We need a 2U rackmount battery pack that lengthens the runtime of our rack UPS, for customers who ride out mains failures in dry equipment rooms. The UPS does the charging, inverting and low-voltage cut-off. Its charger is set for a 72 V lead-acid string, floats it at up to 83 V, and the UPS cuts off at 60 V. It draws up to 2.2 kW. I want at least 550 Wh nominal in each pack, and we expect to build 3,000 packs a year.

Packs must chain, so give each one two link ports at the rear. Someone must be able to switch one pack off there without cutting off the packs behind it, and a short circuit must disconnect it by itself. The link lead's plug is fixed: three noses for cavities 8 by 9.8 mm at the mouth and 27 mm deep, centred at (-4.5, 5.4), (-4.5, -5.4) and (4.5, 0) mm, taking 3.6 mm pins at (-4.5, ±4.2) and (4.5, 0). It takes up to 60 N to push in or pull out. No live metal may be within reach of a 12 mm test finger, at the ports or in the empty battery space.

The pack sits on the rack's support rails and has an IEC 60297 19 inch face, so everything behind the posts passes a 450 mm opening. Keep it under 700 mm deep without cables and under 30 kg. Batteries wear out in three to five years. One technician with one screwdriver must be able to change them from the front, with the pack in the rack and nothing to unplug behind it. It ships with its batteries in, so it has to survive a 3 g knock. Hydrogen must get out without a fan, to EN 62485-2, even on boost charge.

---

**What 72 V and 2.2 kW ask for**

The current is highest at cut-off: 2,200 W / 60 V = 37 A. Everything in the power path must carry that, and must be rated above 83 V DC.

Six standard 12 V, 9 Ah sealed batteries in series give 72 V and 72 × 9 = 648 Wh. Each weighs 2.65 kg, so 15.9 kg of the 30 kg is spent before there is any case. A 3 g knock is 78 N on one battery. On a loaded tray of about 18 kg it is 530 N.

**Fitting six batteries into 2U**

A battery measures 151 by 65 by 94 mm, or 98 mm over its terminals. Two rack units are 88.9 mm, so it can't stand upright. On its side it is 65 mm high.

Three rows of two, with two 45 mm wiring lanes, need 3 × 94 + 2 × 45 = 372 mm of width. They fit the rack opening, and would be about 154 mm shorter than two rows of three. But the third row needs a lane of its own, with leads crossing between lanes. The depth limit doesn't call for that saving.

I choose two rows of three, with all terminals facing one 45 mm lane. The fuse sits in the lane and joins the rows.

The case is 438 mm wide, 87 mm high and 588 mm long. Behind the batteries is a wiring bay about 90 mm deep for the breaker, ports and distribution block.

**Changing batteries from the front**

Batteries loaded through the top would mean taking the pack out of the rack, so they ride in a tray that draws out forwards. A loose lead and plug would have to run past the batteries, and the technician would have to find it. A two-pole drawer connector at the tray's rear mates as the tray slides home.

That makes alignment the problem:
- Two guides leave the tray 1 mm on each side, and their flared mouths gather it from 6 mm.
- The socket floats 1.5 mm in the stop wall, more than the tray's play.
- Tongues on the tray's sides enter slots in the stop wall with 0.5 mm above and below, and hold the rear down.

A retainer closes the front with four M4 screws into the guides and two into the tray's pull. With the two bezel screws, eight screws free the tray. Six more release the hold-down bars, and all fourteen take the same screwdriver.

With nothing to halt it, the 18 kg tray would balance on the floor's edge at about 255 mm, and could tip and bend the cover. The flanges of its middle posts are therefore folded down into hooks, which meet the guides' front wings at 206 mm. By then the front pair of batteries is about 7 mm clear of the bezel on a pack above. The hooks overlap the wings by 2 mm, and lifting the tray's pull by about 4 mm takes them over.

**Holding 16 kg of batteries still**

Each battery has its own pocket with 0.75 mm of play on each side, formed by the tray's walls and by tabs lanced from its floor. The sides are low, so that about 21 mm of each battery stands free for fingers.

A channel bar crosses each pair, with 10 mm foam pads squeezed to 6.7 mm to take up the batteries' tolerance. At 78 N per battery, 58.5 mm from the bar's screw, the moment is 4.6 N·m and the stress about 100 MPa. A flat strip of the same 1.5 mm sheet would see about 400 MPa and yield.

**Current path and isolation**

The positive runs from the drawer connector through a 63 A, 125 V DC breaker at the rear to a distribution block, which feeds both ports. The negative goes straight to the block. With the breaker off, the ports stay linked and the chain stays alive.

The negative in the empty battery bay therefore stays linked to other packs too. Plain pins, 6 mm inside the drawer socket's opening of 11.4 by 22.4 mm, would be within a fingertip's reach. The socket's pins have tapered insulating tips 4 mm long, and a rib stands between them. Both begin 4 mm inside the mouth, where the lead-ins have centred the plug to 0.2 mm. At 2 mm its end could still lie 2.2 mm off and butt against them. At most 4.4 mm is free beside a tip's narrow end and 3.9 mm beside the pin itself, so the test finger's rounded end gets a little over 2 mm past where the tips begin and stops more than 1 mm short of live metal.

The breaker can't see a fault inside the tray. It also passes about 71 A (1.13 × 63 A) for at least an hour, while the battery terminals are rated at 40 A. A 40 A gG fuse between the rows opens on a short across the whole string, also inside the tray, and at lower overloads than the breaker. Left out until last, it keeps the string in two halves of 36 V during assembly.

A short within one row of batteries bypasses both breaker and fuse. The leads therefore have two layers of insulation, each 0.4 mm thick, which with a 2.9 mm conductor make up their 4.5 mm. A push-on terminal alone would leave 2 mm of the tab's blade and its 4 mm root bare. Each has a boot that reaches 5 mm further as a hood over both. The hood stands no higher than the terminal, so it takes no room from the lane, and its open end is too low for a lead to enter.

The breaker's nose sits in a window in the rear wall. A folded saddle in its rail groove clamps it, with an 8 mm rubber cord squeezed 1.5 mm so that tolerances don't leave it loose.

The port housings are moulded for the given plug, in glass-filled flame-retardant PBT. The power pins lie 17 mm inside the mouths and the earth pins 14 mm, so earth makes first and breaks last.

**Letting hydrogen out**

EN 62485-2 gives 0.05 × 36 cells × 8 mA/Ah × 9 Ah / 1000 = 0.1296 m³/h on boost charge, and 28 × 0.1296 = 3.63 cm² of opening. Sixty-four 4 mm holes in the rear wall leave 749 mm² once 0.07 mm of powder has narrowed them. Air enters through the bezel's slots and passes over the guides' wings, which stop at 64 mm.

**Sheet metal for 3,000 a year**

This volume doesn't carry large press dies, so the big sheets are turret punched and folded. That asks for one bend radius per sheet, reliefs at the corners, and clinch nuts wherever thin sheet needs a thread.

The chassis is 1.2 mm steel, with floor, sides and rear wall from one blank. A separate rear panel would add a joint along the floor. This way only the two rear corners have to be joined. The cover is 1 mm steel. Both are powder coated, with threads and earthing faces masked.

Tray, guides, stop wall, retainer and saddle are galvanised steel, because they carry earth through their bare faces. The saddle is laser cut, and its ridge is folded last.

Bars and ears are small, and needed 9,000 and 6,000 times a year, so they get progressive dies. The ABS bezel and the port housings are injection moulded. Pads, insulating film and label are cut on steel-rule dies.

Batteries, breaker, fuse and holder, drawer connector, block, contacts, terminals, cord, clips and fasteners are bought.

**Putting it together without a live string**

1. Press nuts and studs into the sheets; rivet the chassis corners and the guides.
2. Fit ports, contacts and earth leads, then the stop wall with its socket, then the block.
3. Wire the breaker above the case, lower it in and clamp it. Fit the cover.
4. Load the tray one row at a time, wiring each row before the next goes in. Screw on the bars and put the fuse in last.
5. Lift the tray's hooks over the guides' wings, slide it home, fit the retainer and check polarity at both ports. Add bezel, ears and label.

**Check against the brief**

- **Energy:** met, 648 Wh nominal against 550 Wh. At 37 A the batteries give much less than at their slow rating, so the runtime is to be tested.
- **2.2 kW:** met on current ratings only. The lowest are the fuse and the battery terminals, at 40 A against 37 A. Their heating in the closed case isn't shown, and must be measured over a full discharge.
- **Chaining and switching off:** met. The breaker opens only the positive.
- **Short circuit:** at the ports, covered by breaker and fuse, to be tested. A short within one row of batteries bypasses both, and only the leads' double insulation and the hoods over the tabs guard against it. This stays open: each battery needs a fuse of its own, unless the buyer agrees to insulation alone. A moderate overload above the fuse's rating may last until the string is empty, so the UPS must limit its current, which the buyer has yet to confirm.
- **Link plug:** met for cavities and pins. The plug's centre lies 7.2 mm to one side of the line through the port's screws, and the flange's edge 7.3 mm to the other. A pull of 60 N therefore pries, and each screw carries 60 × 14.5 / 7.3 / 2 = 60 N. The flange is to be tested at that load.
- **Rack fit:** met. The pack is 87.1 mm high with its label and 448.2 mm wide over the ear screws, which leaves less than 1 mm on each side in a 450 mm opening. Powder takes 0.4 mm in all, so the folded width must stay within 1.4 mm over its 438 mm. The ears only locate it; the rails must carry it.
- **Depth:** met, 625 mm from bezel face to port mouths, against 700 mm.
- **Mass:** met, about 27 kg against 30 kg: 15.9 kg of batteries, some 10 kg of steel, and the rest.
- **Battery change:** met for tools and front access, but only once the breaker at the rear is off. The buyer must say whether that will do, or the pack needs a switch in front. Nothing stops the tray being drawn under load, so the retainer needs a warning. The tray halts 255 − 206 = 49 mm short of its balance. With the front pair lifted out there, 18 − 2 × 2.65 = 12.7 kg remain to carry, and the technician must take the tray by its sides before drawing it further. A pull of 100 N against the hooks puts about 110 MPa into the guides' wings. A jerk is to be tested.
- **Test finger:** met at the ports, whose 8 by 9.8 mm mouths stop it well short of the power pins 17 mm in, and in the empty bay by the drawer socket's insulated pin tips and rib. The tray's half has its live sockets sunk in 3.6 mm holes.
- **3 g knock:** to be tested. Forwards, a guide is estimated to start yielding at the rear end of its foot at 600 to 710 N against 530 N. That margin of 1.1 to 1.3 is thinner than I would like. If the foot yields, the guides need thicker sheet.
- **Hydrogen:** met for the openings, 749 mm² out and over 1,400 mm² in on each side, against 363 mm². The standard's safety distance from a six-cell battery's vents to anything that can spark is missed: it is 28.8 × ∛(6 × 8 × 9) = 218 mm, and the breaker lies within about 200 mm of the nearest battery's whole lid. The breaker must be sealed off from the gas or moved further away.

design.py (build123d, millimetres) builds the pieces and their assembly, and ends with product, the parts list, where each made piece names the folder of its shop programs. Its other words: bodies: what moves as one, the first standing still; joins: how the copies of a body hold; joints: a tree, each at 0 in the pose drawn; holds_by: the pair that keeps a setting, or hand, or load; stops: copies that meet at the end of a range; cables: drawn only; order: each copy with the way it comes from, and how far; show: about six seconds of the product at work; yearly: how many are made in a year; spec: the ratings, loads, sizes and flows of such a product. Part 1 of 2:

FILE: design.py
"""2U rackmount battery pack, 72 V 9 Ah. The rear face lies at y = 0."""
from math import cos, radians, tan

from build123d import *


# Case
WIDTH, HEIGHT = 438, 87
LENGTH = 588  # steel body without the bezel
T, COVER_T, GUIDE_T, BAR_T, EAR_T = 1.2, 1, 1.5, 1.5, 2  # sheets, each bent at an inside radius of its thickness
HALF, MID_Z = WIDTH / 2, HEIGHT / 2
FIT = 0.25  # between nested sheets, for powder and bend tolerance
TAB_FACE, JOGGLE_FACE = HALF - T, HALF - COVER_T - FIT
SIDE_H, REAR_H, REAR_HALF, RELIEF = 70, 84.8, 216.4, 3
WRAP_W, WRAP_Z, WRAP_R = 9.3, 3, 2.5  # side flanges over the rear wall
WRAP_RIVET_X, WRAP_RIVET_Z = 213.3, (19, 60)
JOGGLE_Y, JOGGLE_ANGLE, SLIT_W, SLIT_Z = 16, 12, 2, 62  # sides step in under the cover
VENT_D, VENT_PITCH, VENT_COUNT, VENT_AT = 4, 8, 8, (129.8, 43.2)
SKIRT_Z, LIP_Z, MITRE_GAP, COVER_RELIEF = 70.5, 79, 0.3, 1.6
LOBE_X, LOBE_R, LOBE_BLEND = 117.2, 4.5, 2
TAB_AT = (211.7, 74.6)
SKIRT_SCREW_Z, SKIRT_SCREW_PITCH = 78, 208
LABEL, LABEL_AT = (79, 88, 0.1), (-175.5, 46)

# Fasteners
M3_CLEAR, M3_FLOAT, M4_CLEAR, M4_FLOAT = 3.4, 4, 4.5, 5.4  # holes float where their pitch crosses bends or a long moulding
WASHER_T, TOOTHED_M3_T, TOOTHED_M4_T = 0.5, 0.4, 0.5
M3_L, M4_L = 6, 8  # a bar's screws reach their nuts before its pads are squeezed
SINK_D, SINK_HOLE = 5.5, 3.8  # for an undercut M3 head, which ends within the sheet
RIVET_D, RIVET_HOLE, RIVET_FLOAT, RIVET_HEAD, RIVET_CONE = 3, 3.3, 3.4, 5.8, 120  # steel blind rivets, ISO 15980; the chassis's holes leave room for its powder
CLINCH_M3, CLINCH_M4 = 4.2, 5.4  # holes for self-clinching nuts

# Breaker, one 18 mm module on a TH35 rail groove
BREAKER_X, BREAKER_Z, BREAKER_SCREWS = -131.2, 54.7, 32.5
BREAKER_W, BREAKER_L, BREAKER_DEPTH = 17.8, 81, 68  # length and depth
FACE_L, FACE_DEPTH, RAIL_W, RAIL_Y = 45, 17, 35, 64
CLAMP_Y, CLAMP_DEPTH = 44, 10  # wire entries
WINDOW, WINDOW_PLAY, NOSE_OUT = (23, 18.4), 0.3, 1.5
PIVOT_X, PIVOT_Y, THROW = 8.1, 3.9, 35
DRUM_R, DRUM_W, ARM_T, ARM_L, GRIP_W = 7.8, 9.4, 5, 15, 16.2
SADDLE_HALF, SADDLE_R, ROOF_ANGLE = 21.2, 8, 30
CORD_D, CORD_SQUEEZE = 8, 1.5  # rubber between saddle and breaker takes up their tolerances
CORD_Y = RAIL_Y + CORD_D / 2 - CORD_SQUEEZE

# Ports: x to the right, y up, z out of the wall
PORT_X, PORT_Z = (-54.5, 47.5), 52
PORT_FLANGE_T, SHROUD_H, SHROUD_WALL, SHROUD_R, PORT_DRAFT, PORT_PLAY = 2, 17, 1.15, 1.5, 0.5, 0.25
PORT_OUTLINE = [(-13, -12.4, 2), (0.6, -12.4, 1), (0.6, -16, 1.5), (13, -16, 5.5), (13, 12.4, 0.8),
                (9.2, 12.4, 1), (9.9, 16, 1), (0.6, 16, 1.2), (0.6, 12.4, 2), (-13, 12.4, 2)]  # x, y, radius
PORT_SCREWS = [(5.7, 11.2), (5.7, -11.2)]
PORT_SLOT, PORT_SLOTS = (1.2, 3), [(-10.6, 4.5), (-10.6, -4.5)]
CAVITY, CAVITIES = (8, 9.8), [(-4.5, 5.4), (-4.5, -5.4), (4.5, 0)]
CAVITY_R, PORT_BLEND, PORT_LEAD_IN = 0.7, 0.3, 0.25
POLES = {"plus": (-4.5, 4.2), "earth": (-4.5, -4.2), "minus": (4.5, 0)}
PIN_L, PORT_FLOOR, BARREL_L, CONTACT_HOLE, CONTACT_PLAY = 10, 3, 12, 4.2, 0.15  # size 8 contacts
EARTH_LEAD, JACKET_L = 3, 6  # earth makes first and breaks last; the pockets reach on over the leads' jackets
CONTACT_L = PIN_L + PORT_FLOOR + BARREL_L

# Batteries, 12 V 9 Ah with 6.35 x 0.8 push-on tabs
CELL_L, CELL_W, CELL_H, CELL_TOP, PER_ROW = 151, 65, 94, 98, 3
BLADE_W, BLADE_T, BLADE_L, BLADE_X, BLADE_PITCH, BLADE_GRIP = 6.35, 0.8, 10, 63.5, 45, 8
BLADE_PINCH, SLEEVE_L, HOOD_L, WIRE_D, CRIMP_L = 0.05, 20, 5, 4.5, 9

# Tray, bars and pads; each battery has a pocket of its own
LANE, CELL_PLAY = 45, 0.75  # play on each side: a battery 1.5 mm oversize still goes in
CELL_PITCH = CELL_L + 2 * CELL_PLAY + T
PAD, PAD_FITTED, INSULATOR, DIE_CUT_R = (80, 24, 10), 6.7, (40, 444, 0.5), 2
TRAY_HALF, TRAY_H, TRAY_GAP, POST_W = 135, 46, 1, 40  # fingers reach each battery over the low sides
PULL_W, PULL_Z, PULL_SCREW = 24, 32, (90, 38)  # the front wall hooks over as a pull
TONGUE_H, TONGUE_L, TONGUE_Z, TONGUE_R, TONGUE_SLOT = 24, 8, 24, 4, (6, 25)
LANCE_W, LANCE_L = 24, 10
HOOK_X, HOOK_Z, HOOK, HOOK_LIFT = 137, 62, (48, 8), 2.7  # hooks halt the tray at the guides' front wings until it is lifted
BAR_W, BAR_H, BAR_R, BAR_SCREW_X = 30, 8, 2, 128  # the bars pass under the cover's free edge and its insulator
TRAY_END = PER_ROW * CELL_PITCH / 2  # middle of the end walls
PULL_FACE = TRAY_END + PULL_W + T / 2
ROW_X, CELL_Z = (LANE + CELL_H) / 2, 2 * T + CELL_W / 2
BAR_Z = 2 * T + CELL_W + PAD_FITTED
LANCE_X, TRAY_SIDE = LANE / 2 - CELL_PLAY - T / 2, LANE / 2 + CELL_H + CELL_PLAY + T / 2
PAIRS = [(i - (PER_ROW - 1) / 2) * CELL_PITCH for i in range(PER_ROW)]
LANCES = ([(s * LANCE_X, y, -90 * s) for s in (-1, 1) for y in PAIRS]
          + [(s * ROW_X, y - CELL_PITCH / 2, 180 if y > 0 else 0) for y in PAIRS[1:] for s in (-1, 1)])  # root x, y and angle

# Battery bay: two guides, the stop wall behind them and the retainer in front
GUIDE_H, GUIDE_PLAY, GUIDE_FLANGE, FLARE, FLARE_ANGLE = 64, 1, 15, 5, 20
GUIDE_RIVET_IN, GUIDE_RIVET_Z, GUIDE_RIVET_PITCH = 9, (14, 52), 224  # the front floor rivets hold up the edge that the tray is drawn over
WALL_HALF, WALL_FLANGE, WALL_FOOT, WALL_PLAY = 148, 15, 19, 0.5
WALL_SCREW_X, WALL_SCREW_Z, WALL_STUD = 132.5, (16, 48), (85, 12)
DOCK_GAP = 8  # between the tray's rear wall and the stop wall
GUIDE_X = TRAY_SIDE + (T + GUIDE_T) / 2 + GUIDE_PLAY
RETAINER_Y = LENGTH - T
TRAY_Y = RETAINER_Y - PULL_FACE
STOP_Y = TRAY_Y - TRAY_END - T / 2 - DOCK_GAP
BAY_L = RETAINER_Y - STOP_Y

# Drawer connector, which mates as the tray slides home
DOCK_Z, DOCK_FLANGE_T, DOCK_ENTRY, DOCK_LEAD_IN, DOCK_POLES, DOCK_PIN = 26, 3, 16, 2, 11, 3.6
PLUG, PLUG_L, PLUG_SCREWS, PLUG_PLAY = (22, 11), 12, 34, 0.2
DOCK_TIP, DOCK_RIB = 4, 2  # insulating tips on the pins and a rib between them keep fingers off; both begin where the lead-ins have centred the plug
SOCKET, SOCKET_L, SOCKET_SCREWS, SOCKET_FLOAT = (30, 19), 29, 46, 1.5

# Fuse, distribution block, cable clips and earth stud
FUSE_D, FUSE_L, HOLDER, HOLDER_Y = 14.3, 51, (24, 80, 32), 102
BLOCK, BLOCK_AT, BLOCK_PITCH = (56, 24, 28), (125, 43), 9
FOOT_L, FOOT_T, ENTRY_Z = 14, 3, 16  # steel-bushed feet and wire entries of holder and block
HOLDER_WINDOW = (HOLDER[0] + 2, HOLDER[1] + 2 * FOOT_L + 2)  # in the insulator, so that the holder stands on steel
CLIP_AT, CLIP_H = [(-62, DOCK_Z), (-104, DOCK_Z), (0, 70)], 14
STUD_AT, STUD_L, LUG_T, LUG_L, LUG_R = (-8, 58), 10, 0.8, 20, 3

# Bezel: x across, y up, z forward
BEZEL_D, BEZEL_WALL, BEZEL_GAP, BEZEL_R, BEZEL_EDGE, BEZEL_DRAFT = 20, 2.5, 0.3, 4.5, 3.5, 1
WELL_D, WELL_WALL, WELL_HOLE, WELL_PITCH = 10, 1.6, 5, 390
GRILLE, GRILLE_PITCH, GRILLE_COUNT = (40, 3), 12, 29
RIB_T, RIB_H, RIB_PITCH = 1.4, 7, 52
HORN_T, HORN_L, HORN_PITCH, HORN_DRAFT = 1.8, 18, 300, 0.5
WELL_Z = -T - BEZEL_GAP

# Ears for an IEC 60297 rack, on the middle or inner hole of each unit; they locate the case, and rails carry it
RACK_W, RACK_COLUMNS, RACK_HOLES, RACK_SLOT = 482.6, 465, (12.7, 44.45), (10, 7)
EAR_H, EAR_L, EAR_R, EAR_SCREW_Y, EAR_SCREW_Z = 66, 62, 3, (30, 52), 12

SIDES = (-1, 1)
ABOVE, BELOW = (Align.CENTER, Align.CENTER, Align.MIN), (Align.CENTER, Align.CENTER, Align.MAX)
UP, DOWN, REAR, FRONT = (0, 0, 1), (0, 0, -1), (0, -1, 0), (0, 1, 0)


def seat(point, outward):
    """Place of a fastener's head on a face."""
    return Plane(point, z_dir=outward).location


BREAKER = Pos(BREAKER_X, 0, BREAKER_Z)
PORTS = [Pos(x, 0, PORT_Z) * Rot(X=90) for x in PORT_X]
STOP, TRAY, RETAINER = Pos(0, STOP_Y), Pos(0, TRAY_Y), Pos(0, RETAINER_Y)
GUIDES = [Pos(0, STOP_Y + BAY_L / 2) * Rot(Z=angle) for angle in (180, 0)]
PLUG_ON_TRAY, SOCKET_ON_WALL = Pos(0, -TRAY_END - T / 2, DOCK_Z) * Rot(X=90), Pos(0, 0, DOCK_Z) * Rot(X=90)
WRAP_SEATS = [seat((s * WRAP_RIVET_X, -T - FIT, z), REAR) for s in SIDES for z in WRAP_RIVET_Z]
LIP_SEATS = [seat((s * x, 0, z), REAR) for s in SIDES for x, z in (TAB_AT, (LOBE_X, LIP_Z))]
SKIRT_SEATS = [seat((s * JOGGLE_FACE, LENGTH / 2 + i * SKIRT_SCREW_PITCH, SKIRT_SCREW_Z), (s, 0, 0))
               for s in SIDES for i in (-1, 0, 1)]
PORT_SEATS = [port * Pos(at) for port in PORTS for at in PORT_SCREWS]
SADDLE_SEATS = [seat((0, T, s * BREAKER_SCREWS / 2), REAR) for s in SIDES]
EAR_SEATS = [seat((s * HALF, LENGTH - y, MID_Z + i * EAR_SCREW_Z), (s, 0, 0))
             for s in SIDES for y in EAR_SCREW_Y for i in SIDES]
TAB_SEATS = [seat((TAB_FACE, s * (BAY_L / 2 - GUIDE_RIVET_IN), z), (1, 0, 0)) for s in SIDES for z in GUIDE_RIVET_Z]
FOOT_SEATS = [seat((GUIDE_X + GUIDE_RIVET_IN, i * GUIDE_RIVET_PITCH, T), DOWN) for i in (-1, 0, 1)]
SIDE_RIVETS = [guide * at * Pos(Z=T) for guide in GUIDES for at in TAB_SEATS]
FLOOR_RIVETS = [guide * at * Pos(Z=T) for guide in GUIDES for at in FOOT_SEATS]
WALL_SEATS = [seat((s * WALL_SCREW_X, 0, z), FRONT) for s in SIDES for z in WALL_SCREW_Z]
STOP_SEATS = WALL_SEATS[1::2]  # the stop wall takes the upper screws; two studs hold its foot
WALL_STUDS = [Pos(s * WALL_STUD[0], -WALL_STUD[1]) for s in SIDES]
PULL_SEATS = [seat((s * PULL_SCREW[0], 0, PULL_SCREW[1]), FRONT) for s in SIDES]
WELL_SEATS = [seat((s * WELL_PITCH / 2, 0, MID_Z), FRONT) for s in SIDES]
BAR_SEATS = [Pos(s * BAR_SCREW_X, y, BAR_Z) for y in PAIRS for s in SIDES]
PLUG_SEATS = [PLUG_ON_TRAY * Pos(s * PLUG_SCREWS / 2) for s in SIDES]
SOCKET_SEATS = [SOCKET_ON_WALL * Pos(s * SOCKET_SCREWS / 2, 0, T) for s in SIDES]
HOLDER_STUDS = [Pos(0, HOLDER_Y + s * (HOLDER[1] + FOOT_L) / 2) for s in SIDES]
BLOCK_STUDS = [Pos(BLOCK_AT) * Pos(s * (BLOCK[1] + FOOT_L) / 2) for s in SIDES]
HOLDER_ENTRIES = [seat((0, s * HOLDER[1] / 2, ENTRY_Z), (0, s, 0)) for s in SIDES]
BLOCK_ENTRIES = [seat(((i - 2.5) * BLOCK_PITCH, BLOCK[1] / 2, ENTRY_Z), FRONT) for i in range(6)]  # three minus, three plus
SUNK_SEATS = [BREAKER * at * Pos(Z=T) for at in SADDLE_SEATS]


def section(t, *points):
    """Section of a sheet that is folded along this middle line."""
    path = [Vector(point) for point in points]
    with BuildSketch() as sketch:
        with BuildLine():
            at = path[0]
            for before, corner, after in zip(path, path[1:], path[2:]):
                into, out = (corner - before).normalized(), (after - corner).normalized()
                setback = 1.5 * t * tan(radians(into.get_angle(out) / 2))
                leg = Line(at, corner - into * setback)
                at = corner + out * setback
                TangentArc(leg @ 1, at, tangent=into)
            Line(at, path[-1])
        trace(line_width=t)
    return sketch.sketch


def channel(t, *right):
    """Symmetric folded section, given by its right half."""
    return section(t, *[(-x, y) for x, y in reversed(right)], *right)


def level(builder, z):
    """The flat faces at this height."""
    return builder.faces().filter_by(Plane.XY).filter_by_position(Axis.Z, z - 0.01, z + 0.01)


def shroud_outline(margin):
    """The three cavities of a port, with a margin round them."""
    with BuildSketch() as sketch:
        with Locations(*CAVITIES):
            Rectangle(CAVITY[0] + 2 * margin, CAVITY[1] + 2 * margin)
        fillet(sketch.vertices(), SHROUD_R)
    return sketch.sketch


def make_chassis():
    side, floor, wrap = HALF - T / 2, T / 2, -T / 2 - FIT
    lip = JOGGLE_FACE - T / 2
    ramp = (side - lip) / tan(radians(JOGGLE_ANGLE))
    with BuildPart() as chassis:
        # Flanges that wrap over the rear wall
        with BuildSketch(Plane.XY.offset(WRAP_Z)):
            add(section(T, (HALF - WRAP_W, wrap), (side, wrap), (side, RELIEF)))
        extrude(amount=SIDE_H - WRAP_Z)
        fillet(chassis.edges().filter_by(Axis.Y).group_by(Axis.X)[0], WRAP_R)
        mirror(about=Plane.YZ)
        # Floor and sides, slit where the joggle begins
        with BuildSketch(Plane.XZ.offset(-JOGGLE_Y)):
            add(channel(T, (side, floor), (side, SIDE_H)))
        extrude(amount=JOGGLE_Y - RELIEF)
        with Locations((0, JOGGLE_Y - SLIT_W / 2, SLIT_Z)):
            Box(WIDTH, SLIT_W, HEIGHT, align=ABOVE, mode=Mode.SUBTRACT)
        with BuildSketch(Plane.XZ.offset(-LENGTH)):
            add(channel(T, (side, floor), (side, SIDE_H - ramp), (lip, SIDE_H), (lip, REAR_H)))
        extrude(amount=LENGTH - JOGGLE_Y)
        # Rear wall with vents, breaker window and port openings
        with BuildSketch(Plane.YZ):
            add(section(T, (T / 2, REAR_H), (T / 2, floor), (RELIEF, floor)))
        extrude(amount=REAR_HALF, both=True)
        with BuildSketch(Plane.XZ):
            with Locations(VENT_AT), GridLocations(VENT_PITCH, VENT_PITCH, VENT_COUNT, VENT_COUNT):
                Circle(VENT_D / 2)
            with Locations((BREAKER_X + PIVOT_X, BREAKER_Z)):
                Rectangle(*WINDOW)
            with Locations(*[(x, PORT_Z) for x in PORT_X]):
                add(shroud_outline(SHROUD_WALL + PORT_PLAY))
        extrude(amount=-T, mode=Mode.SUBTRACT)
        # Fixings
        with Locations(*LIP_SEATS, *SKIRT_SEATS, *PORT_SEATS):
            Hole(CLINCH_M3 / 2, T)
        with Locations(*EAR_SEATS):
            Hole(CLINCH_M4 / 2, T)
        with Locations(*WRAP_SEATS, *SIDE_RIVETS, *FLOOR_RIVETS):
            CounterSinkHole(RIVET_HOLE / 2, RIVET_HEAD / 2, 3 * T, RIVET_CONE)
        with Locations(*SUNK_SEATS):
            CounterSinkHole(SINK_HOLE / 2, SINK_D / 2, T, 90)
        with Locations(STUD_AT, *BLOCK_STUDS, *[STOP * at for at in WALL_STUDS]):
            Hole(2, T)
    return chassis.part


def make_cover():
    t = COVER_T
    side, top = HALF - t / 2, HEIGHT - t / 2
    bend_x, bend_z = HALF - 2 * t, HEIGHT - 2 * t  # where the flat of the tabs and of the lip begins
    lip_half, tab_top = bend_x - MITRE_GAP, bend_z - MITRE_GAP
    tab_x, tab_z = TAB_AT
    tab_r = tab_z - SKIRT_Z
    mitre = tab_top - tab_z - tab_r / 2
    with BuildPart() as cover:
        # Mitred corner tabs
        with BuildSketch(Plane.XY.offset(SKIRT_Z)):
            add(section(t, (tab_x, -t / 2), (side, -t / 2), (side, COVER_RELIEF)))
        extrude(amount=tab_top - SKIRT_Z)
        split(bisect_by=Plane.YZ.offset(bend_x))
        with BuildSketch(Plane.XZ):
            Polygon((bend_x, SKIRT_Z), (bend_x, tab_top), (bend_x - mitre, tab_top - mitre), (tab_x, SKIRT_Z), align=None)
            with Locations(TAB_AT):
                Circle(tab_r)
        extrude(amount=t)
        mirror(about=Plane.YZ)
        # Top and skirts
        with BuildSketch(Plane.XZ.offset(-LENGTH)):
            add(channel(t, (side, top), (side, SKIRT_Z)))
        extrude(amount=LENGTH - COVER_RELIEF)
        # Rear lip with its two screw lobes
        with BuildSketch(Plane.YZ):
            add(section(t, (-t / 2, LIP_Z), (-t / 2, top), (COVER_RELIEF, top)))
            split(bisect_by=Plane.ZX.offset(bend_z))
        extrude(amount=lip_half, both=True)
        with BuildSketch(Plane.XZ) as lip:
            foot = lip_half - (bend_z - LIP_Z)
            Polygon((-foot, LIP_Z), (foot, LIP_Z), (lip_half, bend_z), (-lip_half, bend_z), align=None)
            with Locations((-LOBE_X, LIP_Z), (LOBE_X, LIP_Z)):
                Circle(LOBE_R)
            fillet([v for v in lip.vertices() if abs(v.X) < LOBE_X + 2 * LOBE_R], LOBE_BLEND)
        extrude(amount=t)
        with Locations(*LIP_SEATS, *SKIRT_SEATS):
            Hole(M3_FLOAT / 2, t + FIT)
    return cover.part


def make_guide():
    """Right wall of the bay; turned end for end it is the left one. Its wings brace the floor against the case's side."""
    t = GUIDE_T
    end, tab, foot, low = (BAY_L - t) / 2, TAB_FACE - t / 2, T + t / 2, T + 2.5 * t
    straight = end - FLARE / tan(radians(FLARE_ANGLE))
    front = [(GUIDE_X, straight), (GUIDE_X + FLARE, end), (tab, end), (tab, BAY_L / 2 - GUIDE_FLANGE)]
    with BuildPart() as guide:
        with BuildSketch(Plane.XY.offset(low)):
            add(section(t, *[(x, -y) for x, y in reversed(front)], *front))
        extrude(amount=GUIDE_H - low)
        with BuildSketch(Plane.XZ):
            add(section(t, (GUIDE_X, low), (GUIDE_X, foot), (GUIDE_X + GUIDE_FLANGE, foot)))
        extrude(amount=GUIDE_RIVET_PITCH + 2 * RIVET_D, both=True)
        with Locations(*TAB_SEATS, *FOOT_SEATS):
            Hole(RIVET_FLOAT / 2, t)
        # Through both wings: nuts at the front, the stop wall's screws at the rear
        with Locations(*WALL_SEATS, *WELL_SEATS):
            Hole(CLINCH_M4 / 2)
    return guide.part

def make_stop_wall():
    """Its face toward the batteries lies at y = 0. The top flange points forward and leaves the wiring bay open."""
    top = HEIGHT - COVER_T - WALL_PLAY - T / 2
    with BuildPart() as wall:
        with BuildSketch(Plane.YZ):
            add(section(T, (-WALL_FOOT, 1.5 * T), (-T / 2, 1.5 * T), (-T / 2, top), (WALL_FLANGE, top)))
        extrude(amount=WALL_HALF, both=True)
        with BuildSketch(Plane.XZ):
            with Locations(*[(s * TRAY_SIDE, TONGUE_Z) for s in SIDES]):
                Rectangle(*TONGUE_SLOT)
            with Locations((0, DOCK_Z)):
                Rectangle(*[size + 2 * SOCKET_FLOAT for size in SOCKET])
        extrude(amount=T, mode=Mode.SUBTRACT)
        with Locations(*STOP_SEATS):
            Hole(CLINCH_M4 / 2, T)
        with Locations(*SOCKET_SEATS):
            Hole(CLINCH_M3 / 2, T)
        with Locations(*WALL_STUDS):
            Hole(M4_FLOAT / 2, 2 * T)
    return wall.part


def make_retainer():
    """Its face toward the batteries lies at y = 0."""
    top, low = HEIGHT - COVER_T - WALL_PLAY - T / 2, 1.5 * T + WALL_PLAY
    with BuildPart() as wall:
        with BuildSketch(Plane.YZ):
            add(section(T, (-WALL_FLANGE, low), (T / 2, low), (T / 2, top), (-WALL_FLANGE, top)))
        extrude(amount=WALL_HALF, both=True)
        with Locations(*WALL_SEATS, *PULL_SEATS):
            Hole(M4_FLOAT / 2, T)
    return wall.part

def make_tray():
    floor, rim, foot = 1.5 * T, TRAY_H - T / 2, TRAY_END + T / 2 - RELIEF
    rear, front, pull = STOP_Y - TRAY_Y + TRAY_GAP, PULL_FACE - TRAY_GAP / 2, TRAY_END + PULL_W
    with BuildPart() as tray:
        with BuildSketch(Plane.XZ):
            add(channel(T, (TRAY_SIDE, floor), (TRAY_SIDE, TRAY_H)))
        extrude(amount=foot, both=True)
        # Flanged posts for the bars
        with BuildSketch(*[Plane.XZ.offset(y) for y in PAIRS]):
            add(channel(T, (TRAY_SIDE, floor), (TRAY_SIDE, BAR_Z - T / 2), (TRAY_HALF, BAR_Z - T / 2)))
        extrude(amount=POST_W / 2, both=True)
        # The middle posts' flanges are folded down into hooks, which reach forward
        with BuildSketch(Plane.XZ):
            add(channel(T, (TRAY_SIDE, floor), (TRAY_SIDE, BAR_Z - T / 2), (HOOK_X, BAR_Z - T / 2), (HOOK_X, HOOK_Z)))
        extrude(amount=POST_W / 2, both=True)
        with Locations(*[(s * HOOK_X, 0, HOOK_Z) for s in SIDES]):
            Box(T, *HOOK, align=(Align.CENTER, Align.MIN, Align.MIN))
        # Rear wall for the plug, front wall with the pull
        with BuildSketch(Plane.YZ):
            add(section(T, (-TRAY_END, TRAY_H), (-TRAY_END, floor), (TRAY_END, floor), (TRAY_END, rim), (pull, rim), (pull, PULL_Z)))
        extrude(amount=TRAY_SIDE + T / 2 - RELIEF, both=True)
        # The sides run on to bear edgewise on retainer and stop wall; their tongues hold the rear down
        with BuildSketch(*[Plane.YZ.offset(s * TRAY_SIDE) for s in SIDES]):
            with Locations((rear, T + RELIEF)):
                Rectangle(front - rear, TRAY_H - T - RELIEF, align=Align.MIN)
            fillet(vertices().group_by(Axis.Y)[-1], TONGUE_R)
            with Locations((rear, TONGUE_Z)):
                RectangleRounded(2 * TONGUE_L, TONGUE_H, TONGUE_R)
        extrude(amount=T / 2, both=True)
        # Lanced tabs stop each battery toward its neighbour and the wiring lane
        with Locations(*[Pos(x, y, T) * Rot(Z=angle) for x, y, angle in LANCES]):
            Box(LANCE_W, LANCE_L, T, align=(Align.CENTER, Align.MIN, Align.MIN), mode=Mode.SUBTRACT)
            Box(LANCE_W, T, LANCE_L + T / 2, align=ABOVE)
        with Locations(PLUG_ON_TRAY):
            Box(*[size + 2 * PLUG_PLAY for size in PLUG], T, align=BELOW, mode=Mode.SUBTRACT)
        with Locations(*PLUG_SEATS):
            Hole(CLINCH_M3 / 2, T)
        with Locations(*BAR_SEATS, *[Pos(0, PULL_FACE) * at for at in PULL_SEATS]):
            Hole(CLINCH_M4 / 2, T)
        with Locations(*HOLDER_STUDS):
            Hole(2, 2 * T)
    return tray.part


def make_bar():
    with BuildPart() as bar:
        with BuildSketch(Plane.YZ):
            add(channel(BAR_T, ((BAR_W - BAR_T) / 2, BAR_T / 2), ((BAR_W - BAR_T) / 2, BAR_H)))
        extrude(amount=TRAY_HALF, both=True)
        fillet(bar.edges().filter_by(Axis.Y).group_by(Axis.Z)[-1], BAR_R)
        with GridLocations(2 * BAR_SCREW_X, 0, 2, 1):
            Hole(M4_CLEAR / 2)
    return bar.part


def make_saddle():
    """Strap in the breaker's TH35 groove, earthed by its feet on bare patches of the wall. Its ridge is folded last."""
    leg, foot = (WINDOW[1] + T) / 2, 1.5 * T
    ridge = CORD_Y + (CORD_D + T) / 2 / cos(radians(ROOF_ANGLE))
    half = [(leg, ridge - leg * tan(radians(ROOF_ANGLE))), (leg, foot), (SADDLE_HALF, foot)]
    with BuildPart() as saddle:
        with BuildSketch(Plane.ZY):
            add(section(T, *[(-x, y) for x, y in reversed(half)], (0, ridge), *half))
        extrude(amount=RAIL_W / 2, both=True)
        ends = saddle.edges().filter_by(Axis.Y).group_by(Axis.Z)
        fillet(ends[0] + ends[-1], SADDLE_R)
        with Locations(*SADDLE_SEATS):
            Hole(CLINCH_M3 / 2, T)
    return saddle.part


def make_ear():
    with BuildPart() as ear:
        with BuildSketch():
            add(section(EAR_T, (EAR_T / 2, -EAR_L), (EAR_T / 2, -EAR_T / 2), (RACK_W / 2 - HALF, -EAR_T / 2)))
        extrude(amount=EAR_H / 2, both=True)
        fillet(ear.edges().filter_by(Axis.X).group_by(Axis.Y)[0] + ear.edges().filter_by(Axis.Y).group_by(Axis.X)[-1], EAR_R)
        with BuildSketch(Plane.XZ):
            with Locations(*[(RACK_COLUMNS / 2 - HALF, s * pitch / 2) for pitch in RACK_HOLES for s in SIDES]):
                SlotOverall(*RACK_SLOT)
        extrude(amount=EAR_T, mode=Mode.SUBTRACT)
        with Locations(*[seat((0, -y, s * EAR_SCREW_Z), (1, 0, 0)) for y in EAR_SCREW_Y for s in SIDES]):
            Hole(M4_CLEAR / 2, EAR_T)
    return ear.part


def make_bezel():
    back = BEZEL_D - BEZEL_WALL  # inner side of the face
    with BuildPart() as bezel:
        with BuildSketch():
            RectangleRounded(WIDTH, HEIGHT, BEZEL_R)
        extrude(amount=BEZEL_D, taper=BEZEL_DRAFT)
        fillet(bezel.edges().group_by(Axis.Z)[-1], BEZEL_EDGE)
        with BuildSketch():
            RectangleRounded(WIDTH - 2 * BEZEL_WALL, HEIGHT - 2 * BEZEL_WALL, BEZEL_R - BEZEL_WALL)
        extrude(amount=back, taper=BEZEL_DRAFT, mode=Mode.SUBTRACT)
        fillet(level(bezel, back).edges(), BEZEL_EDGE - BEZEL_WALL)
        with BuildSketch(Plane.XY.offset(back)):
            with GridLocations(0, RIB_PITCH, 1, 2):
                Rectangle(WELL_PITCH, RIB_T)
        extrude(amount=-RIB_H, taper=BEZEL_DRAFT)
        # Screw wells reach back to the guides' wings
        bore, slope = WELL_D / 2, tan(radians(BEZEL_DRAFT))
        with Locations((0, 0, WELL_Z)), GridLocations(WELL_PITCH, 0, 2, 1):
            flare = (back - WELL_Z) * slope
            Cone(bore + WELL_WALL, bore + WELL_WALL + flare, back - WELL_Z, align=ABOVE)
            Hole(WELL_HOLE / 2, BEZEL_WALL)
            with Locations((0, 0, BEZEL_WALL)):
                Cone(bore, bore + flare, back - WELL_Z, align=ABOVE, mode=Mode.SUBTRACT)
        fillet(level(bezel, back)[0].inner_wires().edges(), RIB_T / 2)
        # Two horns pass the retainer's ends and lie between wings and cover: the bezel hangs on them without its screws
        low, high = GUIDE_H - MID_Z, MID_Z - COVER_T
        with BuildSketch(Plane.XY.offset(back)):
            with Locations((0, (low + high) / 2)), GridLocations(HORN_PITCH, 0, 2, 1):
                Rectangle(HORN_T, high - low - FIT)
        extrude(amount=-back - HORN_L, taper=HORN_DRAFT)
        with BuildSketch(Plane.XY.offset(back)):
            with GridLocations(GRILLE_PITCH, 0, GRILLE_COUNT, 1):
                SlotOverall(*GRILLE, rotation=90)
        extrude(amount=BEZEL_WALL, mode=Mode.SUBTRACT)
    return bezel.part


def make_port():
    body_l = CONTACT_L + JACKET_L
    with BuildPart() as port:
        with BuildSketch() as flange:
            Polygon(*[(x, y) for x, y, _ in PORT_OUTLINE], align=None)
            for x, y, radius in PORT_OUTLINE:
                fillet(flange.vertices().sort_by_distance((x, y, 0))[0], radius)
            with Locations(*PORT_SCREWS):
                Circle(M3_CLEAR / 2, mode=Mode.SUBTRACT)
            with Locations(*PORT_SLOTS):
                Rectangle(*PORT_SLOT, mode=Mode.SUBTRACT)
        extrude(amount=PORT_FLANGE_T)
        for length in (SHROUD_H, -body_l):
            with BuildSketch():
                add(shroud_outline(SHROUD_WALL))
            extrude(amount=length, taper=PORT_DRAFT)
        fillet(max(level(port, PORT_FLANGE_T)[0].inner_wires(), key=lambda w: w.length).edges(), PORT_BLEND)
        # Cavities for the plug, and pockets round the crimp barrels
        with BuildSketch(Plane.XY.offset(SHROUD_H)):
            with Locations(*CAVITIES):
                RectangleRounded(*CAVITY, CAVITY_R)
        extrude(amount=-SHROUD_H - PIN_L, taper=PORT_DRAFT, mode=Mode.SUBTRACT)
        with BuildSketch(Plane.XY.offset(-body_l)):
            with Locations(*CAVITIES):
                RectangleRounded(CAVITY[0] - PORT_PLAY, CAVITY[1] - PORT_PLAY, CAVITY_R)
        extrude(amount=BARREL_L + JACKET_L, taper=PORT_DRAFT, mode=Mode.SUBTRACT)
        fillet((level(port, -PIN_L) + level(port, -PIN_L - PORT_FLOOR)).edges(), PORT_BLEND)
        chamfer(level(port, SHROUD_H)[0].inner_wires().edges(), PORT_LEAD_IN)
        with Locations(*POLES.values()):
            Hole(CONTACT_HOLE / 2)
    return port.part


def die_cut(width, length, thickness):
    with BuildPart() as piece:
        with BuildSketch():
            RectangleRounded(width, length, DIE_CUT_R)
        extrude(amount=thickness)
    return piece.part


def make_pad():
    return die_cut(*PAD)


def make_insulator():
    with BuildPart() as film:
        add(die_cut(*INSULATOR))
        with BuildSketch(Pos(0, HOLDER_Y)):
            RectangleRounded(*HOLDER_WINDOW, DIE_CUT_R)
        extrude(amount=INSULATOR[2], mode=Mode.SUBTRACT)
    return film.part


def make_label():
    return die_cut(*LABEL)


# Bought parts

def make_breaker():
    forward = (Align.CENTER, Align.MIN)
    with BuildPart() as shell:
        with BuildSketch():
            with Locations((0, T)):
                Rectangle(FACE_L, FACE_DEPTH, align=forward)
            with Locations((0, T + FACE_DEPTH)):
                RectangleRounded(BREAKER_L, BREAKER_DEPTH - FACE_DEPTH, 2, align=forward)
            with Locations((PIVOT_X, -NOSE_OUT)):
                Rectangle(WINDOW[0] - 2 * WINDOW_PLAY, NOSE_OUT + T, align=forward)
            with Locations((0, RAIL_Y)):
                Rectangle(RAIL_W + 2 * WINDOW_PLAY, FACE_DEPTH, align=forward, mode=Mode.SUBTRACT)
        extrude(amount=BREAKER_W / 2, both=True)
        # The lever's slot, whose ends are its stops
        with BuildSketch(Pos(PIVOT_X, PIVOT_Y)):
            Circle(DRUM_R + 0.1)
            for s in SIDES:
                Rectangle(ARM_T, ARM_L, rotation=180 + s * THROW, align=forward)
        extrude(amount=DRUM_W / 2 + 0.1, both=True, mode=Mode.SUBTRACT)
        # Wire entries and the wells of their clamp screws
        with Locations(*[seat((s * BREAKER_L / 2, CLAMP_Y, 0), (s, 0, 0)) for s in SIDES]):
            Hole(3.5, CLAMP_DEPTH)
        with Locations(*[seat((s * (BREAKER_L / 2 - 8), T + FACE_DEPTH, 0), REAR) for s in SIDES]):
            Hole(3.5, 8)
    return shell.part


def make_lever():
    with BuildPart() as lever:
        with BuildSketch():
            Circle(DRUM_R)
            RectangleRounded(ARM_T, ARM_L, 1.5, align=(Align.CENTER, Align.MAX))
            with PolarLocations(DRUM_R, 1, start_angle=THROW - 85):
                Rectangle(1.4, 1.4, mode=Mode.SUBTRACT)
            with Locations((0, -ARM_L)), GridLocations(0.8, 0, 3, 1):  # grip grooves
                Circle(0.15, mode=Mode.SUBTRACT)
        extrude(amount=DRUM_W / 2, both=True)
        with BuildSketch(Pos(0, 3 - ARM_L)):
            RectangleRounded(ARM_T - 0.8, 5, 1)
        extrude(amount=GRIP_W / 2, both=True)
    return lever.part


def make_cushion():
    with BuildPart() as cushion:
        Cylinder(CORD_D / 2, RAIL_W)
    return cushion.part


def make_battery():
    with BuildPart() as battery:
        Box(CELL_L, CELL_W, CELL_H, align=ABOVE)
        fillet(battery.edges(), 1.5)
        with Locations((BLADE_X, 0, CELL_TOP)), GridLocations(0, BLADE_PITCH, 1, 2):
            hanging = (Align.MAX, Align.CENTER, Align.MAX)
            Box(BLADE_T, BLADE_W, CELL_TOP - CELL_H, align=hanging)
            Box(BLADE_L, BLADE_W, BLADE_T, align=hanging)
    return battery.part


def make_receptacle():
    """The mouth lies at z = 0, the wire leaves along +z."""
    with BuildPart() as receptacle:
        Box(BLADE_W + 2.5, 3.6, SLEEVE_L - CRIMP_L, align=ABOVE)
        Box(BLADE_W, BLADE_T - BLADE_PINCH, BLADE_GRIP, align=ABOVE, mode=Mode.SUBTRACT)
        # The boot's hood over the tab's root, open toward the battery and at its end
        skirt, hooded = CELL_TOP - CELL_H - BLADE_T / 2 - FIT, (Align.CENTER, Align.MAX, Align.MAX)
        with Locations((0, skirt, 0)):
            Box(BLADE_W + 2.5, skirt + 1.8, HOOD_L, align=hooded)
            Box(BLADE_W + 2 * FIT, skirt + BLADE_T / 2 + FIT, HOOD_L, align=hooded, mode=Mode.SUBTRACT)
        with Locations((0, 0, SLEEVE_L)):
            Cylinder(LUG_R, CRIMP_L + 1, align=BELOW)
            Hole(WIRE_D / 2, CRIMP_L)
    return receptacle.part


def make_contact(lead=0):
    """The pin's tip lies at z = lead; a spring clip latches in front of the housing's floor."""
    pin, clip, neck = 1.8, 2.6, (CONTACT_HOLE - CONTACT_PLAY) / 2
    with BuildPart() as contact:
        with Locations((0, 0, lead)):
            Cylinder(pin, PIN_L + lead, align=BELOW)
        fillet(contact.edges().sort_by(Axis.Z)[-1], 1.2)
        with Locations((0, 0, CONTACT_PLAY - PIN_L)):
            Cone(clip, pin, 3, align=ABOVE)
            Cylinder(neck, PORT_FLOOR + CONTACT_PLAY, align=BELOW)
        with Locations((0, 0, -CONTACT_L)):
            Cylinder(LUG_R, BARREL_L, align=ABOVE)
            Hole(WIRE_D / 2, CRIMP_L)
    return contact.part


def make_lug():
    with BuildPart() as lug:
        Cylinder(4.25, LUG_T, align=ABOVE)
        Box(LUG_L - CRIMP_L, 4, LUG_T, align=(Align.MIN, Align.CENTER, Align.MIN))
        Hole(2.15)
        with Locations(seat((LUG_L, 0, LUG_R + 0.1), (1, 0, 0))):
            Cylinder(LUG_R, CRIMP_L + 1, align=BELOW)
            Hole(WIRE_D / 2, CRIMP_L)
    return lug.part


def dock_flange(z, screws, width):
    with BuildSketch(Plane.XY.offset(z)) as flange:
        RectangleRounded(screws + 9, width, 2)
        with GridLocations(screws, 0, 2, 1):
            Circle(M3_CLEAR / 2, mode=Mode.SUBTRACT)
    extrude(flange.sketch, DOCK_FLANGE_T)


def make_plug():
    """The flange lies on z = 0; the live sockets are sunk in the nose."""
    tip = DOCK_GAP + DOCK_ENTRY
    with BuildPart() as plug:
        with Locations((0, 0, tip)):
            Box(*PLUG, tip + PLUG_L, align=BELOW)
        chamfer(level(plug, tip).edges(), DOCK_LEAD_IN)
        dock_flange(0, PLUG_SCREWS, PLUG[1] + 6)
        with Locations((0, 0, tip)), GridLocations(DOCK_POLES, 0, 2, 1):
            Hole(DOCK_PIN / 2, DOCK_ENTRY)
        with Locations((0, 0, tip)):  # slot for the socket's rib
            Box(DOCK_RIB + 4 * PLUG_PLAY, PLUG[1], DOCK_ENTRY, align=BELOW, mode=Mode.SUBTRACT)
        with Locations((0, 0, -PLUG_L)), GridLocations(DOCK_POLES, 0, 2, 1):
            Hole(WIRE_D / 2, CRIMP_L)
    return plug.part


def make_socket():
    """The mouth lies at z = 0. The body floats on two bushes in its flange, which are drawn as one with it"""
    depth = DOCK_ENTRY + 2 * TRAY_GAP
    with BuildPart() as socket:
        Box(*SOCKET, SOCKET_L, align=ABOVE)
        dock_flange(T, SOCKET_SCREWS, SOCKET[1])
        Box(*[size + 2 * PLUG_PLAY for size in PLUG], depth, align=ABOVE, mode=Mode.SUBTRACT)
        chamfer(level(socket, 0)[0].inner_wires().edges(), DOCK_LEAD_IN)
        with Locations((0, 0, depth)):
            Box(DOCK_RIB, PLUG[1] + 2 * PLUG_PLAY, PIN_L + DOCK_TIP, align=BELOW)
        with Locations((0, 0, depth)), GridLocations(DOCK_POLES, 0, 2, 1):
            Cylinder(DOCK_PIN / 2, PIN_L, align=BELOW)
        with Locations((0, 0, depth - PIN_L)), GridLocations(DOCK_POLES, 0, 2, 1):  # insulating tips, drawn as one with their pins
            Cone(DOCK_PIN / 2 - 0.5, DOCK_PIN / 2, DOCK_TIP, align=BELOW)
        with Locations((0, 0, SOCKET_L)), GridLocations(DOCK_POLES, 0, 2, 1):
            Hole(WIRE_D / 2, CRIMP_L)
    return socket.part


def terminal_body(size, entries):
    """Insulating body on two feet, with the well of a clamp screw over each wire entry."""
    with BuildPart() as body:
        Box(*size, align=ABOVE)
        Box(FOOT_L, size[1] + 2 * FOOT_L, FOOT_T, align=ABOVE)
        with GridLocations(0, size[1] + FOOT_L, 1, 2):
            Hole(M4_CLEAR / 2)
        with Locations(*entries):
            Hole(WIRE_D / 2, CRIMP_L)
        with Locations(*[(Pos(Z=size[2] - ENTRY_Z) * at * Pos(Z=-5)).position for at in entries]):
            Hole(3, 6)
    return body.part


def make_block():
    return terminal_body(BLOCK, BLOCK_ENTRIES)


def make_holder():
    with BuildPart() as holder:
        add(terminal_body(HOLDER, HOLDER_ENTRIES))
        with Locations((0, 0, ENTRY_Z - FUSE_D / 2)):
            Box(FUSE_D + 5, FUSE_L + 1, HOLDER[2], align=ABOVE, mode=Mode.SUBTRACT)
        # Spring clips round the fuse's caps
        with BuildSketch(*[Plane.XZ.offset(s * (FUSE_L / 2 - 5)) for s in SIDES]):
            with Locations((0, ENTRY_Z)):
                Circle(FUSE_D / 2 + 0.6)
                Circle((FUSE_D - BLADE_PINCH) / 2, mode=Mode.SUBTRACT)
                Rectangle(FUSE_D - 1, FUSE_D, align=(Align.CENTER, Align.MIN), mode=Mode.SUBTRACT)
        extrude(amount=4, both=True)
    return holder.part


def make_fuse():
    """Cartridge to IEC 60269-2 in the carrier that pulls it out and shuts the holder."""
    with BuildPart() as fuse:
        with Locations((0, 0, ENTRY_Z)):
            Cylinder(FUSE_D / 2, FUSE_L, rotation=(90, 0, 0))
            Box(6, FUSE_L / 2, HOLDER[2], align=ABOVE)
        with Locations((0, 0, HOLDER[2])):
            Box(HOLDER[0] - 2, FUSE_L + 6, 3, align=ABOVE)
    return fuse.part

def make_clip():
    """The base lies on z = 0, the lead runs along x."""
    with BuildPart() as clip:
        Box(16, 16, 1.5, align=ABOVE)
        with BuildSketch(Plane.YZ):
            Rectangle(3, CLIP_H, align=(Align.CENTER, Align.MIN))
            with Locations((0, CLIP_H)):
                Circle(WIRE_D / 2 + 1.2)
                Circle(WIRE_D / 2, mode=Mode.SUBTRACT)
                Rectangle(0.7 * WIRE_D, WIRE_D, align=(Align.CENTER, Align.MIN), mode=Mode.SUBTRACT)
        extrude(amount=3, both=True)
    return clip.part


def cut_cross(top, size):
    """Cross recess in a screw head."""
    for angle in (0, 90):
        with BuildSketch(Plane.XZ.rotated((0, 0, angle))) as wing:
            Polygon((-size / 2, top), (-size / 6, top - size / 2), (size / 6, top - size / 2), (size / 2, top), align=None)
        extrude(wing.sketch, size / 8, both=True, mode=Mode.SUBTRACT)


def make_pan_screw(d, length, head_d, head_h):
    with BuildPart() as screw:
        Cylinder(head_d / 2, head_h, align=ABOVE)
        fillet(screw.edges().sort_by(Axis.Z)[-1], head_h / 2)
        Cylinder(d / 2, length, align=BELOW)
        cut_cross(head_h, d)
    return screw.part


def make_sunk_screw(d=3, rim=0.2):
    with BuildPart() as screw:
        Cylinder(SINK_D / 2, rim, align=ABOVE)
        Cone(SINK_HOLE / 2, SINK_D / 2, (SINK_D - SINK_HOLE) / 2, align=BELOW)
        Cylinder(d / 2, M3_L, align=BELOW)
        cut_cross(rim, d)
    return screw.part


def make_rivet(grip):
    """Countersunk blind rivet, as set through two sheets."""
    with BuildPart() as rivet:
        with Locations((0, 0, -grip)):
            Cylinder(0.75 * RIVET_D, 2, align=BELOW)
        fillet(rivet.edges().sort_by(Axis.Z)[0], 1)
        Cone(RIVET_D / 2, RIVET_HEAD / 2, (RIVET_HEAD - RIVET_D) / 2 / tan(radians(RIVET_CONE / 2)), align=BELOW)
        Cylinder(RIVET_D / 2, grip, align=BELOW)
        CounterSinkHole(0.9, 1.6, 2 * T, RIVET_CONE)
    return rivet.part


def make_washer(bore, outside, thickness):
    with BuildPart() as washer:
        Cylinder(outside / 2, thickness, align=ABOVE)
        Hole(bore / 2)
    return washer.part


def make_clinch_nut(d, shank_d, body_d, body_h):
    with BuildPart() as nut:
        Cylinder(body_d / 2, body_h, align=ABOVE)
        Cylinder(shank_d / 2, 0.9, align=BELOW)
        with Locations(seat((0, 0, -0.9), DOWN)):
            CounterSinkHole(d / 2, d / 2 + 0.2, counter_sink_angle=90)
    return nut.part


def make_stud():
    """Self-clinching stud. Its serrated head, 5.9 across, is pressed flush into the sheet and is not drawn"""
    with BuildPart() as stud:
        Cylinder(2, STUD_L, align=ABOVE)
    return stud.part


def make_nut():
    with BuildPart() as nut:
        with BuildSketch():
            RegularPolygon(3.5, 6, major_radius=False)
        extrude(amount=3.2)
        Hole(2)
    return nut.part


def on(place, seats):
    return [place * at for at in seats]


def raised(seats, height):
    return [at * Pos(Z=height) for at in seats]


def behind(seats, t=T):
    """Places of the clinch nuts in the sheet under these seats."""
    return [at * Pos(Z=-t) * Rot(X=180) for at in seats]

# Places of the copies. Batteries count from rear to front, left row first; the plus tab is the first of each pair.
CELLS = [Plane((s * (LANE / 2 + CELL_H), TRAY_Y + y, CELL_Z), x_dir=FRONT, z_dir=(-s, 0, 0)).location
         for s in SIDES for y in PAIRS]
MOUTHS = [Plane((BLADE_X - BLADE_L + BLADE_GRIP, s * BLADE_PITCH / 2, CELL_TOP - BLADE_T / 2),
                x_dir=(0, 1, 0), z_dir=(-1, 0, 0)).location for s in (1, -1)]
RECEPTACLES = [cell * mouth for cell in CELLS for mouth in MOUTHS]
BARS = [Pos(0, TRAY_Y + y, BAR_Z) for y in PAIRS]
CLIPS = [Pos(x, STOP_Y - T, z) * Rot(X=90) for x, z in CLIP_AT]
LUGS = [Pos(*STUD_AT, T + TOOTHED_M4_T) * Rot(Z=180), Pos(*STUD_AT, T + TOOTHED_M4_T + LUG_T)]
PIVOT = BREAKER * Pos(PIVOT_X, PIVOT_Y)
FUSE, JUNCTION = TRAY * Pos(0, HOLDER_Y, 2 * T), Pos(*BLOCK_AT, T) * Rot(Z=90)
WING_NUTS = behind(on(RETAINER, WALL_SEATS + WELL_SEATS), GUIDE_T)

# Fasteners, by what they fix or are clinched in. Toothed washers earth the cover and, from the studs, all steel of the bay.
WASHERS = {"ports": raised(PORT_SEATS, PORT_FLANGE_T), "lip": raised(LIP_SEATS, COVER_T)}
SKIRT_WASHERS = raised(SKIRT_SEATS, FIT + COVER_T)
UNDER_SCREWS = {"bars": raised(on(TRAY, BAR_SEATS), BAR_T), "wings": raised(on(STOP, STOP_SEATS), GUIDE_T),
                "retainer": raised(on(RETAINER, WALL_SEATS + PULL_SEATS), T)}
UNDER_NUTS = {"lugs": raised(LUGS[1:], LUG_T), "stop wall": raised(on(STOP, WALL_STUDS), 2 * T),
              "block": raised(BLOCK_STUDS, T + FOOT_T), "holder": raised(on(TRAY, HOLDER_STUDS), 2 * T + FOOT_T)}
FASTENERS = {
    "Rivet": {"Chassis-1": WRAP_SEATS},
    "Side rivet": {"Guide-1": SIDE_RIVETS[:4], "Guide-2": SIDE_RIVETS[4:]},
    "Floor rivet": {"Guide-1": FLOOR_RIVETS[:3], "Guide-2": FLOOR_RIVETS[3:]},
    "Countersunk screw": {"saddle": SUNK_SEATS},
    "Earth stud": {"Chassis-1": [Pos(STUD_AT), *on(STOP, WALL_STUDS)]},
    "Stud": {"Chassis-1": BLOCK_STUDS, "Tray-1": raised(on(TRAY, HOLDER_STUDS), T)},
    "Clinch nut M3": {"Chassis-1": behind(PORT_SEATS + LIP_SEATS + SKIRT_SEATS), "Saddle-1": behind(on(BREAKER, SADDLE_SEATS)),
                      "Tray-1": behind(on(TRAY, PLUG_SEATS)), "Stop wall-1": behind(on(STOP, SOCKET_SEATS))},
    "Clinch nut M4": {"Tray-1": behind(on(TRAY, BAR_SEATS) + on(RETAINER, PULL_SEATS)), "Chassis-1": behind(EAR_SEATS),
                      "Stop wall-1": behind(on(STOP, STOP_SEATS)),
                      "Guide-1": [at for at in WING_NUTS if at.position.X < 0],
                      "Guide-2": [at for at in WING_NUTS if at.position.X > 0]},
    "Washer": WASHERS,
    "Toothed washer M3": {"skirts": SKIRT_WASHERS},
    "Toothed washer M4": {"floor": [Pos(*STUD_AT, T)], **UNDER_SCREWS, **UNDER_NUTS},
    "Earth nut": {key: raised(UNDER_NUTS[key], TOOTHED_M4_T) for key in ("lugs", "stop wall")},
    "Nut": {key: raised(UNDER_NUTS[key], TOOTHED_M4_T) for key in ("block", "holder")},
    "Screw M3": {**{key: raised(seats, WASHER_T) for key, seats in WASHERS.items()}, "skirts": raised(SKIRT_WASHERS, TOOTHED_M3_T),
                 "plug": raised(on(TRAY, PLUG_SEATS), DOCK_FLANGE_T), "socket": raised(on(STOP, SOCKET_SEATS), DOCK_FLANGE_T)},
    "Screw M4": {**{key: raised(seats, TOOTHED_M4_T) for key, seats in UNDER_SCREWS.items()},
                 "bezel": raised(on(RETAINER, WELL_SEATS), BEZEL_WALL), "ears": raised(EAR_SEATS, EAR_T)},
}


def places(name):
    return [at for seats in FASTENERS[name].values() for at in seats]


if __name__ == "__main__":
    port, battery, receptacle = make_port(), make_battery(), make_receptacle()
    contact, earth_contact, guide, stud, nut = make_contact(), make_contact(EARTH_LEAD), make_guide(), make_stud(), make_nut()
    bar, pad, insulator, ear, lug, clip = make_bar(), make_pad(), make_insulator(), make_ear(), make_lug(), make_clip()
    rivet, guide_rivet = make_rivet(2 * T + FIT), make_rivet(T + GUIDE_T)
    m3, m4, sunk_screw = make_pan_screw(3, M3_L, 5.6, 2.4), make_pan_screw(4, M4_L, 8, 3.1), make_sunk_screw()
    nut_m3, nut_m4 = make_clinch_nut(3, CLINCH_M3, 6.3, 1.5), make_clinch_nut(4, CLINCH_M4, 7.9, 2)
    washer, toothed_m3, toothed_m4 = make_washer(3.2, 7, WASHER_T), make_washer(3.2, 6, TOOTHED_M3_T), make_washer(4.3, 8, TOOTHED_M4_T)
    assembly = Compound(children=[
        Location() * make_chassis(),  # Chassis-1
        Location() * make_cover(),  # Cover-1
        *[at * guide for at in GUIDES],  # Guide
        STOP * make_stop_wall(),  # Stop wall-1
        RETAINER * make_retainer(),  # Retainer-1
        TRAY * make_tray(),  # Tray-1
        *[at * bar for at in BARS],  # Hold-down bar
        *[at * Pos(s * ROW_X, 0, -PAD[2]) * pad for at in BARS for s in SIDES],  # Pad
        *[Pos(0, TRAY_Y, z) * insulator for z in (2 * T, HEIGHT - COVER_T - INSULATOR[2])],  # Insulator
        *[at * battery for at in CELLS],  # Battery
        *[at * receptacle for at in RECEPTACLES],  # Push-on terminal
        FUSE * make_holder(),  # Fuse holder-1
        FUSE * make_fuse(),  # Fuse-1
        TRAY * PLUG_ON_TRAY * make_plug(),  # Tray plug-1
        STOP * SOCKET_ON_WALL * make_socket(),  # Tray socket-1
        JUNCTION * make_block(),  # Distribution block-1
        BREAKER * make_breaker(),  # Breaker-1
        PIVOT * Rot(Z=-THROW) * make_lever(),  # Breaker lever-1
        BREAKER * make_saddle(),  # Saddle-1
        BREAKER * Pos(0, CORD_Y) * Rot(Y=90) * make_cushion(),  # Cushion-1
        *[at * port for at in PORTS],  # Port housing
        *[at * Pos(POLES[pole]) * contact for at in PORTS for pole in ("plus", "minus")],  # Contact
        *[at * Pos(POLES["earth"]) * earth_contact for at in PORTS],  # Earth contact
        *[at * clip for at in CLIPS],  # Cable clip
        *[at * stud for at in places("Earth stud")],  # Earth stud
        *[at * lug for at in LUGS],  # Earth lug
        *[at * nut for at in places("Earth nut")],  # Earth nut
        Pos(0, LENGTH + BEZEL_GAP, MID_Z) * Rot(-90, 0, 180) * make_bezel(),  # Bezel-1
        *[Pos(s * HALF, LENGTH, MID_Z) * Rot(Y=90 - 90 * s) * ear for s in SIDES],  # Rack ear
        Pos(*LABEL_AT, HEIGHT) * make_label(),  # Label-1
        *[at * rivet for at in places("Rivet")],  # Rivet
        *[at * guide_rivet for at in places("Side rivet")],  # Side rivet
        *[at * guide_rivet for at in places("Floor rivet")],  # Floor rivet
        *[at * sunk_screw for at in places("Countersunk screw")],  # Countersunk screw
        *[at * stud for at in places("Stud")],  # Stud
        *[at * nut for at in places("Nut")],  # Nut
        *[at * nut_m3 for at in places("Clinch nut M3")],  # Clinch nut M3
        *[at * nut_m4 for at in places("Clinch nut M4")],  # Clinch nut M4
        *[at * washer for at in places("Washer")],  # Washer
        *[at * toothed_m3 for at in places("Toothed washer M3")],  # Toothed washer M3
        *[at * toothed_m4 for at in places("Toothed washer M4")],  # Toothed washer M4
        *[at * m3 for at in places("Screw M3")],  # Screw M3
        *[at * m4 for at in places("Screw M4")],  # Screw M4
    ])


def copies(name, first, last):
    return [f"{name}-{i}" for i in range(first, last + 1)]


def numbered(*names):
    """Each copy of these fasteners, with what it belongs to and its place."""
    for name in names:
        rows = [(key, at) for key, seats in FASTENERS[name].items() for at in seats]
        yield from [(f"{name}-{i}", key, at) for i, (key, at) in enumerate(rows, 1)]


def outward(place):
    return [round(v, 3) for v in place.z_axis.direction]


def put(names, way, travel):
    return {"put": [names] if isinstance(names, str) else names, "from": way, "travel": travel}


def fasten(what, *names, travel=12):
    """Steps that bring these fasteners in along their own axes."""
    ways = {}
    for name in names:
        for copy, key, at in numbered(name):
            if key == what:
                ways.setdefault((name, tuple(outward(at))), []).append(copy)
    return [put(batch, way, travel) for (_, way), batch in ways.items()]


def clinched(sheet):
    """Steps that take up a sheet and press in its nuts and studs."""
    return [{"put": [sheet]}, *fasten(sheet, *CLINCHED)]


def wire(colour, start, *via, end):
    """Lead of 5 mm2, in two layers of insulation for 150 C, between two terminals, each given by its mouth, with z pointing out."""
    def crimp(mouth):
        return (mouth * Pos(Z=-CRIMP_L)).position

    out, back = outward(start), [-v for v in outward(end)]
    points = [(crimp(start), out), (start.position, out), *via, (end.position, back), (crimp(end), back)]
    return {"d": WIRE_D, "finish": f"{colour} plastic", "through": [["case", list(p), list(d)] for p, d in points]}
